Subject: Own-brand pedalboard

Hello,

We run a group of music shops and want our own guitar pedalboard: a sloping floor frame that carries a player's effects pedals. We expect to sell 10,000 a year.

It should take ten compact pedals in two rows of five. Each is 73 × 130 mm, with hook tape underneath, and needs 40 mm between it and the next for plugs. Plugs up to 20 mm across must pass down through the deck, so that the cables run out of sight. A power supply of 140 × 80 mm, 25 to 35 mm thick and 500 g, has to travel underneath.

The board may take 680 × 380 mm of floor and weigh 2.2 kg bare. The front edge must stay under 40 mm high. Players want to set the slope themselves, over at least 3° and including 9°. It must stand without rocking on uneven stages and keep its setting while it is stamped on.

Allow for 300 N from a foot anywhere on the deck, with no more than 3 mm of sag and no lasting bend. A shove can put 150 N sideways on one raised support. The board lives indoors and in a bag, and should be black.

We are aiming at a factory cost of 55 dollars, with 20,000 dollars for tools. Our maker is a light metalwork shop with no skilled welders.

Regards,
Purchasing

# The design

**Two rows of pedals set the deck**

Five pedals with 40 mm between them need 5 × 73 + 4 × 40 = 525 mm. A deck 600 mm wide leaves 559 mm of gripping surface between its side rails. Two rows 130 mm deep, with a cable path between them, lead to a depth of 320 mm. Both sizes leave room for feet that spread beyond the deck.

Each pedal needs support near both ends, so each row gets two cross slats. Four slats 50 mm wide at 90 mm pitch leave three gaps of 40 mm, twice the width of a plug. With three slats, both rows would share the middle one and close the cable path. A fifth slat would add about 350 g and take the board over 2.2 kg.

The alternative is a slotted sheet tray. Three 40 mm slots throw away about 35% of the sheet, and the strips left over still need folded edges to span 600 mm. Extruded slats put metal only where it works.

**A slat that is stiff, light and open underneath**

The worst bending case is 300 N at mid-span. The rivets at the two ends are 571 mm apart, so the moment is 300 × 571 / 4 = 42.8 N m. A flat bar of the slat's weight, 50 × 4.4 mm, would sag about 47 mm.

The section is a closed box, 26 mm wide and 18.7 mm high, with a flat flange that brings the top to 50 mm. The side walls are 1.6 mm, the top 2 mm and the floor 3 mm. The thick floor takes threads and balances the top in bending. The one-sided flange makes the slat bend slightly askew. With that included, the effective second moment is about 10,400 mm⁴, the sag 1.6 mm and the stress 50 MPa. 6063-T6 yields at 170 MPa.

A box the full 50 mm wide, with the same walls, would add 72 mm² of section, or 460 g a board. That breaks the mass limit and leaves no free flange to hang anything from. The slats are laid with their flanges facing each other in pairs, so a bay 88 mm deep opens between the boxes of the two rear slats.

All four slats come from one die, which saves tool money. Only their holes differ.

**Joining the frame without welding**

The side rails are channels, 21 mm wide and 24 mm high, pushed over the slat ends. Screws through the rail's side into the slat ends would need eight cut ends tapped, and would have to carry every stamp themselves. Here the slat sits on the rail's 2.5 mm lower flange. The 2 mm top flange hides the saw cuts. There is 0.8 mm of play above the slat and at each end; four coats of paint take about 0.3 mm of the play above.

Countersunk 4 mm steel blind rivets join the lower flange to the slat floor, two at each end of the front three slats and 14 mm apart, so that they resist racking. If 300 N lands on a slat's flange edge beside a rail, the box tips about its inner edge: 300 × 24 / 18.6 = 390 N on the outer rivet. A usual catalogue strength is about 2,200 N in pull.

The rail is 6061-T6, stronger than the slat alloy, because its flange carries the rivet heads and the legs.

**Slope and rocking: one pair of screws**

Fixed blocks would give one slope and could not cure rocking. Low fixed feet in front and two screw feet behind do both jobs: equal turns set the slope, unequal turns level the board. The front feet are 10 mm high and keep the front edge just under 34 mm.

The front feet sit flush with the rail ends. Set 7 mm further back, they would let a bare board at the steepest setting lift its rear at about 187 N on the front ends of its rails, which stand above the tape (18.6 N × 150 / 14.9), short of the 300 N asked for. Flush, they allow 18.6 N × 157 / 7.9 = 370 N. They also sit 4.5 mm further out than the rear feet, so that their screws clear the front slat's outer rivets; 1 mm of rail is left between screw hole and countersink.

The rear feet are bought M8 × 40 swivel levelling feet. Buying them avoids tools for a ball stud and a moulded pad. The travel is 20 mm, which gives 6.8 to 10.4°. One turn moves the foot 1.25 mm, about 0.23°. The pad swivels 23°, so it lies flat at every setting. A lock nut jams against the bush that holds the stud.

The rear foot has no outer stop, so it can be unscrewed completely, and on its last threads it could give way under a stamp. A label on the rail beside each rear foot sets the limit: 20 mm of thread in sight below the lock nut.

At full height the ball is 54.5 mm below the rail and 45.5 mm below the nut's lower face. A 150 N shove gives 6.8 N m there. On the M8 thread core that is 257 MPa, against 400 MPa yield for class 5.8. M6 would see about 640 MPa. If someone also stamps on that foot with 300 N, the stud's 10.4° lean adds 300 × sin 10.4° = 54 N sideways, and the M8 core sees about 360 MPa.

**Getting the leg's side load into the frame**

A nut in the rail flange alone would put the whole moment into bending 2.5 mm of aluminium. Instead, a hollow steel bush, M12 × 1 outside and M8 inside, passes through the flange and screws into both floor and top of the rear slat. These are 16.2 mm apart between centres and take the moment as a couple of about 540 N. The bush takes the place of the outer rivet at each end of that slat, and its 16 mm hexagon clamps the rail.

**Holding the power supply**

Supplies differ in thickness, so a fixed bracket would fit only one. Four steel hooks hang under the two rear flanges, 200 mm apart across the deck. An elastic loop on each pair stretches under the supply and presses it up against the flanges. One loop gives about 39 N on a 35 mm supply (four strand ends at 20 N, rising at about 29°) and 19 N on a 25 mm one (at about 14°), against a weight of 5 N.

**Making it at 10,000 a year**

- Slats and rails are extruded, sawn, drilled in jigs and powder coated black. Corners are at least 0.4 mm in radius. Rivet holes are 4.4 mm, to leave room for paint; those that join the frame are placed within 0.15 mm.
- Hooks come from a progressive die, in 1.9 mm S235 strip. Their bend radius of 2.3 mm suits bends along the grain.
- Leg bushes are cold headed with a rolled outer thread, then drilled, tapped and plated in black zinc.
- Front feet are compression moulded in hard EPDM, with tapered sides.
- Nylon loop tape is die-cut from adhesive-backed roll, 48 mm wide.
- Rivets, screws, washers, spacers, lock nuts, levelling feet, elastic loops and printed labels are bought.

The rails also have eight shallow grooves on top, two small side holes and three spare flange holes.

**Order of assembly**

Hooks are riveted under the two rear slats first. The slats go into a squaring jig and the rails are pushed on. Pins line up the foot and bush holes while the 14 frame rivets are set. The bushes follow, because their heads would block the riveter. Then come front feet, lock nuts and levelling feet. Tape then covers the hook rivets, a label goes on each rail, and the elastic loops are hooked on last.

**Check against the brief**

- Ten pedals, plugs: met; 559 mm for 525 mm across, 320 mm for 300 mm deep, gaps of 40 mm.
- Power supply: met; the bay is 200 × 88 mm, and the loop under a 35 mm supply clears the floor by about 16 mm at the lowest setting.
- Floor space: met; 612 × 337 mm over the pads at the steepest setting, of 680 × 380 mm.
- Mass: met; about 1.9 kg.
- Front edge: met; 34 mm at most, under 40 mm.
- Slope: met; over 3.6° of range for 3° asked, including 9°.
- Rocking: met; each rear foot adjusts alone, over 20 mm.
- Holding the setting under stamping: to be tested; the thread's lead angle of about 3° makes it self-locking, and the lock nut takes up its play.
- 300 N, 3 mm sag: met at mid-slat, with 1.6 mm in the slat itself and an estimated 2.0 mm with the rails. With the load on the flange edge I estimate 2.5 mm, to be tested. A pedal putting all 300 N on that edge over its 73 mm width bends the flange to 148 MPa, close to yield; a contact under 64 mm wide would pass it unless the load spreads. Freedom from lasting bend is not shown there: the spread has to be worked out, and the flange thickened if needed. On the front ends of the rails a bare board takes 370 N before its rear lifts, if the feet are rigid; their rubber gives and lowers this, so it is to be tested; if the bearing line moves back over 1.7 mm, 300 N lifts the rear and the foot must be stiffened.
- 150 N shove: not shown for the stud. At the bush, bending of up to 280 MPa and about 114 MPa from the lock nut's 6 N m make 394 of 400 MPa, and any twist left by tightening adds to that; the nut's share of the bending, which lowers it, must be calculated. The rail flange, at an estimated 140 MPa against 240 MPa yield, is to be tested.
- Black, indoor use: met, by powder coat, black rubber and plating. Studs, rivets and foot screws are ordered in black, which may cost a little more; only the foot spacers and washers stay bright zinc, and the feet hide them.
- No skilled welders: met; the frame is riveted.
- Cost and tools: not costed; both need pricing against 55 and 20,000 dollars before release. The single slat die, riveted frame and bought feet serve both.

Weak spots: the front foot's rim is thin, and its strength is still to be worked out. Only the label keeps a player from unscrewing the rear foot too far; this stays open until an outer stop is added. Adjustment needs a spanner; the buyer has still to be asked if that suits players. The lock nut shows below the rear slat.

design.py (build123d, millimetres) builds the pieces and their assembly, and ends with product, the parts list, where each made piece names the folder of its shop programs. Its other words: bodies: what moves as one, the first standing still; joins: how the copies of a body hold; joints: a tree, each at 0 in the pose drawn; stops: copies that meet at the end of a range; order: each copy with the way it comes from, and how far; show: about six seconds of the product at work; in_place: wound, tied or threaded where it sits; carries: the load of its use; yearly: how many are made in a year; spec: the ratings, loads, sizes and flows of such a product; tolerances: datums, sizes and fits that matter, by piece.

FILE: design.py
"""Slatted aluminium pedalboard with adjustable rear feet."""
from math import cos, radians, sin, sqrt, tan

from build123d import *


# Deck
width, depth = 600, 320
slope = 8
slat_count = 4
die_r = 0.4  # least corner radius of both extrusions

# Side rails: a channel with a ribbed top
rail_w, rail_h, rail_t, rail_r = 21, 24, 2.5, 2
cap_w, cap_t = 20, 2  # top flange
groove_count, groove_pitch, groove_first = 8, 2, 4
groove_r, groove_depth = 0.6, 0.4
foot_in, leg_in, row_in = 7.5, 12, 14.5  # the front foot, the rear foot and the row of flange holes, from the outer wall
foot_end, leg_end = 7, 10  # the front foot and the rear foot, from the rail's ends
spare_d, side_hole_y = 6, 85
spare_ys = (-54, 10, 18)  # spare flange holes

# Slat: a box at one edge, a flange at the other
slat_w, slat_r, top_t = 50, 1.5, 2
slat_play = 0.8  # above it and at each end, in the rail
slat_h = rail_h - rail_t - cap_t - slat_play
slat_len = width - 2 * (rail_t + slat_play)
slat_pitch = (depth - slat_w) / (slat_count - 1)
box_w, wall, floor_t = 26, 1.6, 3  # the floor takes the fixings and balances the top in bending
rivet_ys = (7, 21)  # from the box's outer face

# Loop tape for the pedals; its adhesive back seals the cut edges
tape_len, tape_w, tape_t = width - 2 * cap_w - 1, 48, 1

# Hooks for the power supply's elastic bands, riveted under the slats' flanges
hook_x, hook_y = 100, 42  # inner face from the middle of the deck, centre from the box's outer face
hook_w, hook_drop, hook_tip = 15, 24, 18
hook_t, hook_corner = 1.9, 1  # 14 gauge strip
hook_r = 2.3  # least bend radius along the grain of this strip
hook_leg, hook_rivet_xs = 29, (10.5, 22.5)  # top leg, from the inner face
band_d, band_free, band_squeeze = 3, 340, 0.2  # a loop of shock cord: stretched by a third, it pulls 20 N

# Front foot
foot_d, foot_sole_d, foot_h, foot_r = 14, 13, 10, 1.5
foot_recess_d, foot_web = 8.4, 4.6  # the washer squeezes the web down to the spacer
mould_draft = 1.5

# Rear foot: a stock swivel levelling foot M8 x 40, a ball stud in a pad
stud_d, stud_pitch, stud_blank_d = 8, 1.25, 7.1
stud_len, stud_chamfer = 40, 0.8
stud_thread = 30  # the lock nut bottoms on its end while the tip is still 1 under the top flange
hex_af, hex_h, collar_d = 13, 7, 14.8
neck_d, neck_r, hex_z = 6.5, 1.5, 8.5  # hex_z: above the ball's centre
ball_d, ball_z = 10, 12  # ball_z: above the floor
pad_d, pad_top_d, pad_h, pad_rim_h, pad_r = 36, 22, 17, 7, 2
socket_d, socket_lip_d, socket_mouth_d = 10.3, 9.2, 12
least_thread = 6  # left in the bush at the top setting; the lock nut holds 4 more
swivel = 23  # of the pad from the stud's axis, until the neck meets the lip
label_len, label_w, label_t = 40, 14, 0.2  # on the rail's side: how far the foot may be unscrewed

# Leg bush: a hollow bolt M12 x 1 that clamps rail to rear slat, and leads the leg's side loads into floor and top of the box
bush_d, bush_pitch, bush_blank_d, bush_hole_d = 12, 1, 11.25, 12.5  # tightened to 10 N m
bush_len, bush_plain, bush_chamfer = rail_t + slat_h, 1.5, 0.6
bush_af, bush_head_d, bush_head_h, bush_r = 16, 18.2, 5, 0.5

# Standard parts
rivet_d, rivet_head_d, rivet_angle = 4, 7.5, 120  # countersunk steel blind rivets ISO 15980
rivet_bulb_d, rivet_bulb_h, rivet_bore = 5.6, 2.8, 2.3  # as set
rivet_hole_d = 4.4  # the standard's 4.2 after coating; the shank swells to fill it
rivet_zone = 0.15  # the jigs place each hole within this, so that all rivets go in at once
rivet_sink = 0.2  # the head lies below the face, so that feet, bushes and tape bear flat
screw_d, screw_len, head_d, head_h, key_af = 4, 12, 7.6, 2.2, 2.5  # ISO 7380 M4, tightened to 0.8 N m
screw_pitch, screw_hole_d = 0.7, 4.5
washer_d, washer_bore, washer_t = 8, 4.3, 0.5  # ISO 7092 M4
spacer_d, spacer_bore, spacer_h = 6, 4.2, 4
lock_nut_h = 4  # ISO 4035 M8, jammed under the bush with 6 N m; its edge comes into sight below the rail

foot_x, foot_y = width / 2 - foot_in, depth / 2 - foot_end
leg_x, leg_y = width / 2 - leg_in, depth / 2 - leg_end
tilt = radians(slope)
deck_z = (foot_y + foot_sole_d / 2 - foot_r) * sin(tilt) + (foot_h - foot_r) * cos(tilt) + foot_r
ball_drop = (deck_z + leg_y * sin(tilt) - ball_z) / cos(tilt)

travel_off = hex_z + hex_h + stud_len - ball_drop + bush_head_h
travel_out = travel_off - least_thread
travel_in = stud_thread - lock_nut_h - travel_off

lean = tan(radians(mould_draft))
SIDES = (-1, 1)  # every pair is listed left, then right
CORNER = (Align.MIN, Align.MIN)
flip = Rot(180, 0, 0)

# Holes of the slats, (x, y from the box's outer face); in the rear slat the bushes take the outer rivets' place
frame_holes = [(s * (width / 2 - row_in), y) for y in rivet_ys for s in SIDES]
rear_holes = [(x, y) for x, y in frame_holes if y > leg_end]
bush_holes = [(s * leg_x, leg_end) for s in SIDES]
foot_holes = [(s * foot_x, foot_end) for s in SIDES]
hook_holes = [(s * (hook_x + x), hook_y) for s in SIDES for x in hook_rivet_xs]
riveted = [(i, x, y) for i in range(slat_count) for x, y in (frame_holes if i < slat_count - 1 else rear_holes)]


def deck_y(i, y):
    """From the middle of the deck, for y on slat i from the front. The slats' flanges face each other in pairs."""
    return (i - (slat_count - 1) / 2) * slat_pitch + (-1) ** i * (y - slat_w / 2)


# Holes in the left rail's lower flange: (x, y) countersunk, and (x, y, diameter) plain
rail_rivets = [(row_in, deck_y(i, y)) for i, x, y in riveted if x < 0]
flange_holes = [(foot_in, -foot_y, screw_hole_d), (leg_in, leg_y, bush_hole_d), *[(row_in, y, spare_d) for y in spare_ys]]


def rail_section():
    with BuildSketch() as profile:
        Rectangle(rail_w, rail_t, align=CORNER)
        Rectangle(rail_t, rail_h, align=CORNER)
        with Locations((0, rail_h - cap_t)):
            Rectangle(cap_w, cap_t, align=CORNER)
        with Locations((groove_first, rail_h + groove_r - groove_depth)):
            with GridLocations(groove_pitch, 0, groove_count, 1, align=CORNER):
                Circle(groove_r, mode=Mode.SUBTRACT)
        fillet(profile.vertices().filter_by(lambda v: v.X > 0), die_r)
        fillet(profile.vertices().group_by(Axis.X)[0], rail_r)
    return profile.sketch


def make_left_rail():
    with BuildPart() as rail:
        with BuildSketch(Plane.XZ):
            add(rail_section())
        extrude(amount=depth / 2, both=True)
        with Locations(*[Pos(x, y, rivet_sink) * flip for x, y in rail_rivets]):
            CounterSinkHole(rivet_hole_d / 2, rivet_head_d / 2, rail_t, rivet_angle)
        for x, y, d in flange_holes:
            with Locations((x, y, rail_t)):
                Hole(d / 2, rail_t)
        with BuildSketch(Plane.YZ):
            with Locations((-side_hole_y, rail_h / 2), (side_hole_y, rail_h / 2)):
                Circle(spare_d / 2)
        extrude(amount=rail_t, mode=Mode.SUBTRACT)
    return rail.part


def make_right_rail():
    """The same extrusion, drilled from its other end."""
    with BuildPart() as rail:
        add(make_left_rail())
        mirror(about=Plane.XZ, mode=Mode.REPLACE)
    return rail.part


def slat_section():
    with BuildSketch() as profile:
        Rectangle(box_w, slat_h, align=CORNER)
        offset(amount=-wall, mode=Mode.SUBTRACT)
        Rectangle(box_w, floor_t, align=CORNER)
        with Locations((0, slat_h - top_t)):
            Rectangle(slat_w, top_t, align=CORNER)
        fillet(profile.vertices().filter_by(lambda v: v.X > 0), die_r)
        fillet(profile.vertices().group_by(Axis.X)[0], slat_r)
    return profile.sketch


def slat_bar(rivet_holes):
    with BuildPart() as slat:
        with BuildSketch(Plane.YZ):
            add(slat_section())
        extrude(amount=slat_len / 2, both=True)
        with Locations(*rivet_holes):
            Hole(rivet_hole_d / 2, floor_t)
    return slat.part


def make_slat():
    """The front two are alike: either takes the front feet's screws."""
    with BuildPart() as slat:
        add(slat_bar(frame_holes))
        with Locations(*foot_holes):
            Hole(screw_d / 2, floor_t)
    return slat.part


def make_hook_slat(rivet_holes=frame_holes):
    """The hooks' rivets lie flush, under the tape."""
    with BuildPart() as slat:
        add(slat_bar(rivet_holes))
        with Locations(*[(x, y, slat_h - rivet_sink) for x, y in hook_holes]):
            CounterSinkHole(rivet_hole_d / 2, rivet_head_d / 2, top_t, rivet_angle)
    return slat.part


def make_rear_slat():
    """Floor and top are tapped in one pass for the bushes; the rails' top flanges cover the holes."""
    with BuildPart() as slat:
        add(make_hook_slat(rear_holes))
        with Locations(*bush_holes):
            Hole(bush_d / 2)
    return slat.part


def make_loop_tape():
    with BuildPart() as tape:
        with BuildSketch():
            Rectangle(tape_len, tape_w)
        extrude(amount=tape_t)
    return tape.part


def make_label():
    with BuildPart() as label:
        with BuildSketch(Plane.YZ):
            Rectangle(label_len, label_w)
        extrude(amount=label_t / 2, both=True)
    return label.part


def make_hook():
    """A C of strip: the top leg lies under z = 0; it and the tip point along +x, away from the supply."""
    mid = hook_t / 2
    with BuildPart() as hook:
        with BuildSketch(Plane.XZ):
            with BuildLine():
                FilletPolyline((hook_leg, -mid), (mid, -mid), (mid, mid - hook_drop), (hook_tip, mid - hook_drop),
                               radius=hook_r + mid)
            trace(line_width=hook_t)
        extrude(amount=hook_w / 2, both=True)
        fillet(hook.edges().filter_by(Axis.Z).sort_by(Axis.X)[-4:], hook_corner)
        with Locations(*[(x, 0) for x in hook_rivet_xs]):
            Hole(rivet_hole_d / 2, hook_t)
    return hook.part


def make_band():
    """Stretched round the uprights of a pair of hooks."""
    reach = band_d / 2 - band_squeeze
    with BuildSketch() as loop:
        RectangleRounded(2 * (hook_x + hook_t + reach), hook_w + 2 * reach, hook_t)
    with BuildPart() as band:
        with BuildSketch(Plane.YZ):
            with Locations((hook_w / 2 + reach, 0)):
                Circle(band_d / 2)
        sweep(path=loop.wire())
    return band.part


def make_front_foot():
    """A steel spacer in its bore takes the screw's clamp; the recess keeps the head off the floor."""
    recess_mouth = foot_recess_d / 2 + (foot_h - foot_web) * lean
    with BuildPart() as foot:
        with BuildSketch(Plane.XZ) as half:
            Polygon((spacer_d / 2, 0), (spacer_d / 2, -foot_web), (foot_recess_d / 2, -foot_web),
                    (recess_mouth, -foot_h), (foot_sole_d / 2, -foot_h), (foot_d / 2, 0), align=None)
            fillet(half.vertices().group_by(Axis.Y)[0].sort_by(Axis.X)[-1], foot_r)
        revolve(axis=Axis.Z)
    return foot.part


def hexagon(across, blank_d, height):
    """Trimmed from a chamfered collar."""
    with BuildPart() as head:
        with BuildSketch():
            Circle(blank_d / 2)
        extrude(amount=height)
        chamfer(head.edges().filter_by(GeomType.CIRCLE), stud_chamfer)
        with BuildSketch():
            RegularPolygon(across / 2, 6, major_radius=False)
        extrude(amount=height, mode=Mode.INTERSECT)
    return head.part


def make_leg_bush():
    """The head bears on the rail at z = 0; the stud's M8 runs right through."""
    with BuildPart() as bush:
        add(hexagon(bush_af, bush_head_d, -bush_head_h))
        for d, length in ((bush_blank_d, bush_plain), (bush_d, bush_len - bush_plain)):
            with BuildSketch(bush.faces().sort_by(Axis.Z)[-1]):
                Circle(d / 2)
            extrude(amount=length)
        fillet(bush.edges().filter_by(GeomType.CIRCLE).group_by(SortBy.RADIUS)[0].sort_by(Axis.Z)[0], bush_r)
        chamfer(bush.edges().sort_by(Axis.Z)[-1], bush_chamfer)
        with Locations(Pos(0, 0, -bush_head_h) * flip):
            CounterSinkHole(stud_d / 2, (stud_d + bush_chamfer) / 2, counter_sink_angle=90)
    return bush.part


def make_stud():
    """The ball's centre is the origin."""
    with BuildPart() as stud:
        with Locations((0, 0, hex_z)):
            add(hexagon(hex_af, collar_d, hex_h))
        with BuildSketch():
            Circle(neck_d / 2)
        extrude(amount=hex_z)
        Sphere(ball_d / 2)
        fillet(stud.edges().filter_by(GeomType.CIRCLE).group_by(SortBy.RADIUS)[0], neck_r)
        for d, length in ((stud_blank_d, stud_len - stud_thread), (stud_d, stud_thread)):
            with BuildSketch(stud.faces().sort_by(Axis.Z)[-1]):
                Circle(d / 2)
            extrude(amount=length)
        chamfer(stud.edges().sort_by(Axis.Z)[-1], stud_chamfer)
    return stud.part


def make_pad():
    lip_z = ball_z + sqrt(socket_d**2 - socket_lip_d**2) / 2
    with BuildPart() as pad:
        with BuildSketch(Plane.XZ) as half:
            Polygon((0, 0), (pad_d / 2, 0), (pad_d / 2 - pad_rim_h * lean, pad_rim_h), (pad_top_d / 2, pad_h),
                    (socket_mouth_d / 2, pad_h), (socket_lip_d / 2, lip_z), (0, lip_z), align=None)
            fillet(half.vertices().sort_by(Axis.X)[-3:-1], pad_r)
            with Locations((0, ball_z)):
                Circle(socket_d / 2, mode=Mode.SUBTRACT)
        revolve(axis=Axis.Z)
    return pad.part


def make_lock_nut():
    with BuildPart() as nut:
        add(hexagon(hex_af, collar_d, lock_nut_h))
        Hole(stud_d / 2)
    return nut.part


def make_rivet(grip):
    """As set: the head is sunk in a face at z = 0, and the bulb stands behind the grip."""
    neck = -rivet_sink - (rivet_head_d - rivet_d) / 2 / tan(radians(rivet_angle / 2))
    end = -grip - rivet_bulb_h
    with BuildPart() as rivet:
        with BuildSketch(Plane.XZ) as half:
            Polygon((0, -rivet_sink), (0, end), (rivet_bulb_d / 2, end), (rivet_bulb_d / 2, -grip), (rivet_d / 2, -grip),
                    (rivet_d / 2, neck), (rivet_head_d / 2, -rivet_sink), align=None)
            fillet(half.vertices().group_by(Axis.Y)[0].sort_by(Axis.X)[-1], rivet_bulb_h / 2)
        revolve(axis=Axis.Z)
        Hole(rivet_bore / 2, grip)
    return rivet.part


def make_screw():
    with BuildPart() as screw:
        with BuildSketch():
            Circle(head_d / 2)
        extrude(amount=head_h)
        fillet(screw.edges().sort_by(Axis.Z)[-1], 0.9 * head_h)
        with BuildSketch():
            Circle(screw_d / 2)
        extrude(amount=-screw_len)
        with BuildSketch(Plane.XY.offset(head_h)):
            RegularPolygon(key_af / 2, 6, major_radius=False)
        extrude(amount=-0.6 * head_h, mode=Mode.SUBTRACT)
    return screw.part


def make_ring(d, bore, height):
    with BuildPart() as ring:
        with BuildSketch():
            Circle(d / 2)
        extrude(amount=height)
        Hole(bore / 2)
    return ring.part


# Places
deck = Pos(0, 0, deck_z) * Rot(slope, 0, 0)
slats = [deck * Pos(0, deck_y(i, 0), rail_t) * Rot(0, 0, 180 * i) for i in range(slat_count)]
fixings = [deck * Pos(x, deck_y(i, y)) for i, x, y in riveted]
front_feet = [deck * Pos(s * foot_x, -foot_y) for s in SIDES]
rear_feet = [deck * Pos(s * leg_x, leg_y) for s in SIDES]
labels = [deck * Pos(s * (width + label_t) / 2, leg_y - label_len / 2, rail_h / 2) for s in SIDES]
balls = [at * Pos(0, 0, -ball_drop) for at in rear_feet]
# A pair of hooks hangs under each of the two rear slats
hooked = [(i, s) for i in (3, 2) for s in SIDES]
hooks = [deck * Pos(s * hook_x, deck_y(i, hook_y), rail_t + slat_h - top_t) * Rot(0, 0, 90 - 90 * s) for i, s in hooked]
# Under a supply each pair takes one band; without one, both are kept on the front pair
band_z = hook_t + hook_r + band_d / 2 - hook_drop
bands = [hooks[-1] * Pos(-hook_x, 0, band_z + n * (band_d + 1)) for n in range(2)]

if __name__ == "__main__":
    slat, tape, hook, band, foot = make_slat(), make_loop_tape(), make_hook(), make_band(), make_front_foot()
    bush, stud, pad, lock_nut, label = make_leg_bush(), make_stud(), make_pad(), make_lock_nut(), make_label()
    washer, spacer = make_ring(washer_d, washer_bore, washer_t), make_ring(spacer_d, spacer_bore, spacer_h)
    frame_rivet, hook_rivet, screw = make_rivet(rail_t + floor_t), make_rivet(top_t + hook_t), make_screw()
    assembly = Compound(children=[
        deck * Pos(-width / 2, 0) * make_left_rail(),  # Left rail-1
        deck * Pos(width / 2, 0) * Rot(0, 0, 180) * make_right_rail(),  # Right rail-1
        *[at * slat for at in slats[:2]],  # Slat
        slats[2] * make_hook_slat(),  # Hook slat-1
        slats[3] * make_rear_slat(),  # Rear slat-1
        *[at * Pos(0, slat_w / 2, slat_h) * tape for at in slats],  # Loop tape
        *[at * label for at in labels],  # Limit label
        *[at * flip * frame_rivet for at in fixings],  # Frame rivet
        *[at * hook for at in hooks],  # Hook
        *[at * Pos(x, 0, top_t) * hook_rivet for at in hooks for x in hook_rivet_xs],  # Hook rivet
        *[at * band for at in bands],  # Elastic band
        *[at * foot for at in front_feet],  # Front foot
        *[at * flip * spacer for at in front_feet],  # Foot spacer
        *[at * Pos(0, 0, -spacer_h) * flip * washer for at in front_feet],  # Foot washer
        *[at * Pos(0, 0, -spacer_h - washer_t) * flip * screw for at in front_feet],  # Foot screw, thread lock
        *[at * bush for at in rear_feet],  # Leg bush, thread lock
        *[at * Pos(0, 0, -bush_head_h - lock_nut_h) * lock_nut for at in rear_feet],  # Lock nut
        *[at * stud for at in balls],  # Stud
        *[Pos(at.position.X, at.position.Y, 0) * pad for at in balls],  # Pad
    ])

up, down = [0, -sin(tilt), cos(tilt)], [0, sin(tilt), -cos(tilt)]
per_mm = 360 / stud_pitch
stomp, shove, band_pull = 300, 150, 40  # newtons


def copies(name, count):
    return [f"{name}-{n + 1}" for n in range(count)]


all_rails, all_slats = ["Left rail-1", "Right rail-1"], ["Slat-1", "Slat-2", "Hook slat-1", "Rear slat-1"]
all_tapes, bushes = copies("Loop tape", slat_count), copies("Leg bush, thread lock", 2)
all_labels = copies("Limit label", len(labels))
all_hooks, all_bands = copies("Hook", len(hooks)), copies("Elastic band", len(bands))
frame_rivets, hook_rivets = copies("Frame rivet", len(fixings)), copies("Hook rivet", 2 * len(hooks))


def leg_joints(n, side):
    """With the rear lifted and the lock nut run down, the stud turns; it has no outer stop, and unscrews right out."""
    # The nut jams at any setting: its range runs from the thread's run-out, which stops it, to the top setting
    on_axis = {"at": balls[n - 1].position, "axis": up, "lifted": True}
    screwed = {"type": "screw", "pitch": stud_pitch, **on_axis}
    sideways = sqrt(swivel**2 - slope**2)
    return [{"name": f"{side} foot", "on": "deck", "moves": f"{side} stud", **screwed, "comes_out": True,
             "range": [-(travel_off + 5) * per_mm, travel_in * per_mm], "after": {f"{side} lock": -travel_in * per_mm},
             "holds_by": [f"Lock nut-{n}", bushes[n - 1]]},
            {"name": f"{side} lock", "on": f"{side} stud", "moves": f"{side} nut", **screwed,
             "range": [-travel_in * per_mm, travel_out * per_mm], "after": {f"{side} foot": -travel_out * per_mm}},
            {"name": f"{side} swivel", "on": f"{side} stud", "moves": f"{side} pad", "type": "ball", **on_axis,
             "range": {"tilt": [-sideways, sideways], "lean": [-swivel - slope, swivel - slope]}}]


def leg_stops(n, side):
    return [{"joint": f"{side} foot", "at": travel_in * per_mm, "between": [f"Lock nut-{n}", bushes[n - 1]]},
            {"joint": f"{side} lock", "at": travel_out * per_mm, "between": [f"Lock nut-{n}", bushes[n - 1]]}]


def leg_steps(n, side):
    return [{"group": f"{side} leg", "steps": [{"put": [f"Stud-{n}", f"Pad-{n}"]},
                                               {"put": [f"Lock nut-{n}"], "from": up, "travel": 30}]},
            {"put": [f"@{side} leg"], "from": down, "travel": 25}]


def both_legs(moves, seconds):
    return {"move": {f"{side} {joint}": to for side in ("left", "right") for joint, to in moves.items()}, "seconds": seconds}


def thread(male, d, pitch, z0, z1, at=(0, 0)):
    return {"male": male, "d": d, "pitch": pitch, "from": [*at, z0], "to": [*at, z1]}


def jigged(holes):
    return {"features": [{"at": [x, y, floor_t / 2], "d": rivet_hole_d, "position": rivet_zone} for x, y in holes]}


blind_rivet = {"material": "steel", "finish": "blackened steel", "set": True}
levelling_foot = f"swivel levelling foot M{stud_d} x {stud_len}, thread {stud_thread} long, class 5.8, nylon base {pad_d}"
stud_tip = hex_z + hex_h + stud_len
mid_spans = [(at * Pos(0, slat_w / 2, slat_h)).position for at in slats]
rear_overhang = (slats[-1] * Pos(width / 2 - slat_w, hook_y, slat_h)).position
band_seat = (hooks[0] * Pos(hook_t, 0, band_z)).position

product = {
    "name": "Slatted aluminium guitar pedalboard",
    "yearly": 10000,
    "pieces": {
        "Left rail": {"folder": "left_rail", "material": "aluminium 6061-T6", "finish": "black paint"},
        "Right rail": {"folder": "right_rail", "material": "aluminium 6061-T6", "finish": "black paint"},
        "Slat": {"folder": "slat", "material": "aluminium 6063-T6", "finish": "black paint"},
        "Hook slat": {"folder": "hook_slat", "material": "aluminium 6063-T6", "finish": "black paint"},
        "Rear slat": {"folder": "rear_slat", "material": "aluminium 6063-T6", "finish": "black paint",
                      "threads": [thread(False, bush_d, bush_pitch, 0, slat_h, at) for at in bush_holes]},
        "Loop tape": {"folder": "loop_tape", "material": "fabric", "finish": "#101010 fabric"},  # nylon loop
        "Hook": {"folder": "hook", "material": "mild steel S235", "finish": "black paint"},
        "Front foot": {"folder": "front_foot", "material": "rubber EPDM", "finish": "black rubber"},  # 90 Shore A
        "Leg bush, thread lock": {"folder": "leg_bush", "material": "cold-heading steel C10C", "finish": "blackened steel",
                                  "threads": [thread(True, bush_d, bush_pitch, bush_plain, bush_len),
                                              thread(False, stud_d, stud_pitch, -bush_head_h, bush_len)]},
        "Limit label": {"bought": f"printed nylon label, adhesive back, {label_len} x {label_w}", "material": "fabric",
                        "finish": "#101010 fabric"},
        "Stud": {"bought": levelling_foot, "material": "steel", "finish": "blackened steel",
                 "threads": [thread(True, stud_d, stud_pitch, stud_tip - stud_thread, stud_tip)]},
        "Pad": {"bought": levelling_foot, "material": "PA6", "finish": "black plastic"},
        "Lock nut": {"bought": "ISO4035 M8", "finish": "blackened steel"},
        "Frame rivet": {"bought": "countersunk blind rivet ISO 15980 4 x 10", **blind_rivet},
        "Hook rivet": {"bought": "countersunk blind rivet ISO 15980 4 x 8", **blind_rivet},
        "Elastic band": {"bought": f"shock cord loop, {band_d} thick, {band_free} round", "material": "rubber",
                         "finish": "black rubber"},
        "Foot screw, thread lock": {"bought": f"ISO7380 M{screw_d}x{screw_len}", "finish": "blackened steel"},
        "Foot spacer": {"bought": f"round spacer {spacer_d} x {spacer_bore} x {spacer_h}", "material": "steel",
                        "finish": "zinc steel"},
        "Foot washer": {"bought": "small washer ISO 7092 M4", "material": "steel", "finish": "zinc steel"},
    },

    "bodies": {"deck": all_rails + all_slats,
               "left stud": ["Stud-1"], "left nut": ["Lock nut-1"], "left pad": ["Pad-1"],
               "right stud": ["Stud-2"], "right nut": ["Lock nut-2"], "right pad": ["Pad-2"]},
    # The bands hold by their own stretch, and the tapes' and labels' glue is their adhesive back
    "joins": [*[[rivet, all_slats[i], "stake"] for rivet, (i, _, _) in zip(frame_rivets, riveted)],
              *[[rivet, all_hooks[n // 2], "stake"] for n, rivet in enumerate(hook_rivets)],
              *[[band, hook, "tie"] for band in all_bands for hook in all_hooks[2:]],
              *[[*pair, "glue"] for pair in zip(all_tapes + all_labels, all_slats + all_rails)]],
    "joints": leg_joints(1, "left") + leg_joints(2, "right"),
    "stops": leg_stops(1, "left") + leg_stops(2, "right"),

    # The frame is riveted in a squaring jig, whose pins hold the holes for bushes and feet in line
    "order": [
        {"put": all_slats},
        {"put": all_hooks, "from": down, "travel": 30},
        {"put": hook_rivets, "from": up, "travel": 10},
        *[{"put": [rail], "from": [s, 0, 0], "travel": 25} for rail, s in zip(all_rails, SIDES)],
        {"put": frame_rivets, "from": down, "travel": 12},
        {"put": bushes + copies("Front foot", 2), "from": down, "travel": 25},
        {"put": copies("Foot spacer", 2), "from": down, "travel": 12},
        {"put": copies("Foot washer", 2), "from": down, "travel": 10},
        {"put": copies("Foot screw, thread lock", 2), "from": down, "travel": 30},
        *leg_steps(1, "left"),
        *leg_steps(2, "right"),
        {"put": all_tapes, "from": up, "travel": 5},
        *[{"put": [name], "from": [s, 0, 0], "travel": 5} for name, s in zip(all_labels, SIDES)],
        {"put": all_bands, "in_place": "opened"},
    ],
    "show": [
        both_legs({"lock": -travel_in * per_mm}, 0.7),
        both_legs({"foot": travel_in * per_mm, "swivel.turn": -travel_in * per_mm}, 0.8),
        both_legs({"foot": -travel_out * per_mm, "swivel.turn": travel_out * per_mm}, 1.7),
        both_legs({"lock": travel_out * per_mm}, 1),
        both_legs({"swivel.lean": swivel - slope}, 0.4),
        both_legs({"swivel.lean": 0}, 0.4),
        both_legs({"lock": 0, "foot": 0, "swivel.turn": 0}, 1),
    ],
    "tolerances": {"Left rail": jigged(rail_rivets), "Right rail": jigged([(x, -y) for x, y in rail_rivets]),
                   "Slat": jigged(frame_holes), "Hook slat": jigged(frame_holes), "Rear slat": jigged(rear_holes)},
    "carries": [{"on": ["Slat-2"], "newtons": stomp}],
    "spec": {"grams": 1900,
             "loads": [{"on": "Slat-1", "newtons": stomp, "way": down, "at": mid_spans[0]},
                       {"on": "Rear slat-1", "newtons": stomp, "way": down, "at": mid_spans[-1]},
                       {"on": "Rear slat-1", "newtons": stomp, "way": down, "at": rear_overhang},
                       {"on": "Stud-1", "newtons": shove, "way": [0, -1, 0], "at": balls[0].position},
                       {"on": "Hook-1", "newtons": band_pull, "way": [1, 0, 0], "at": band_seat}]},
}
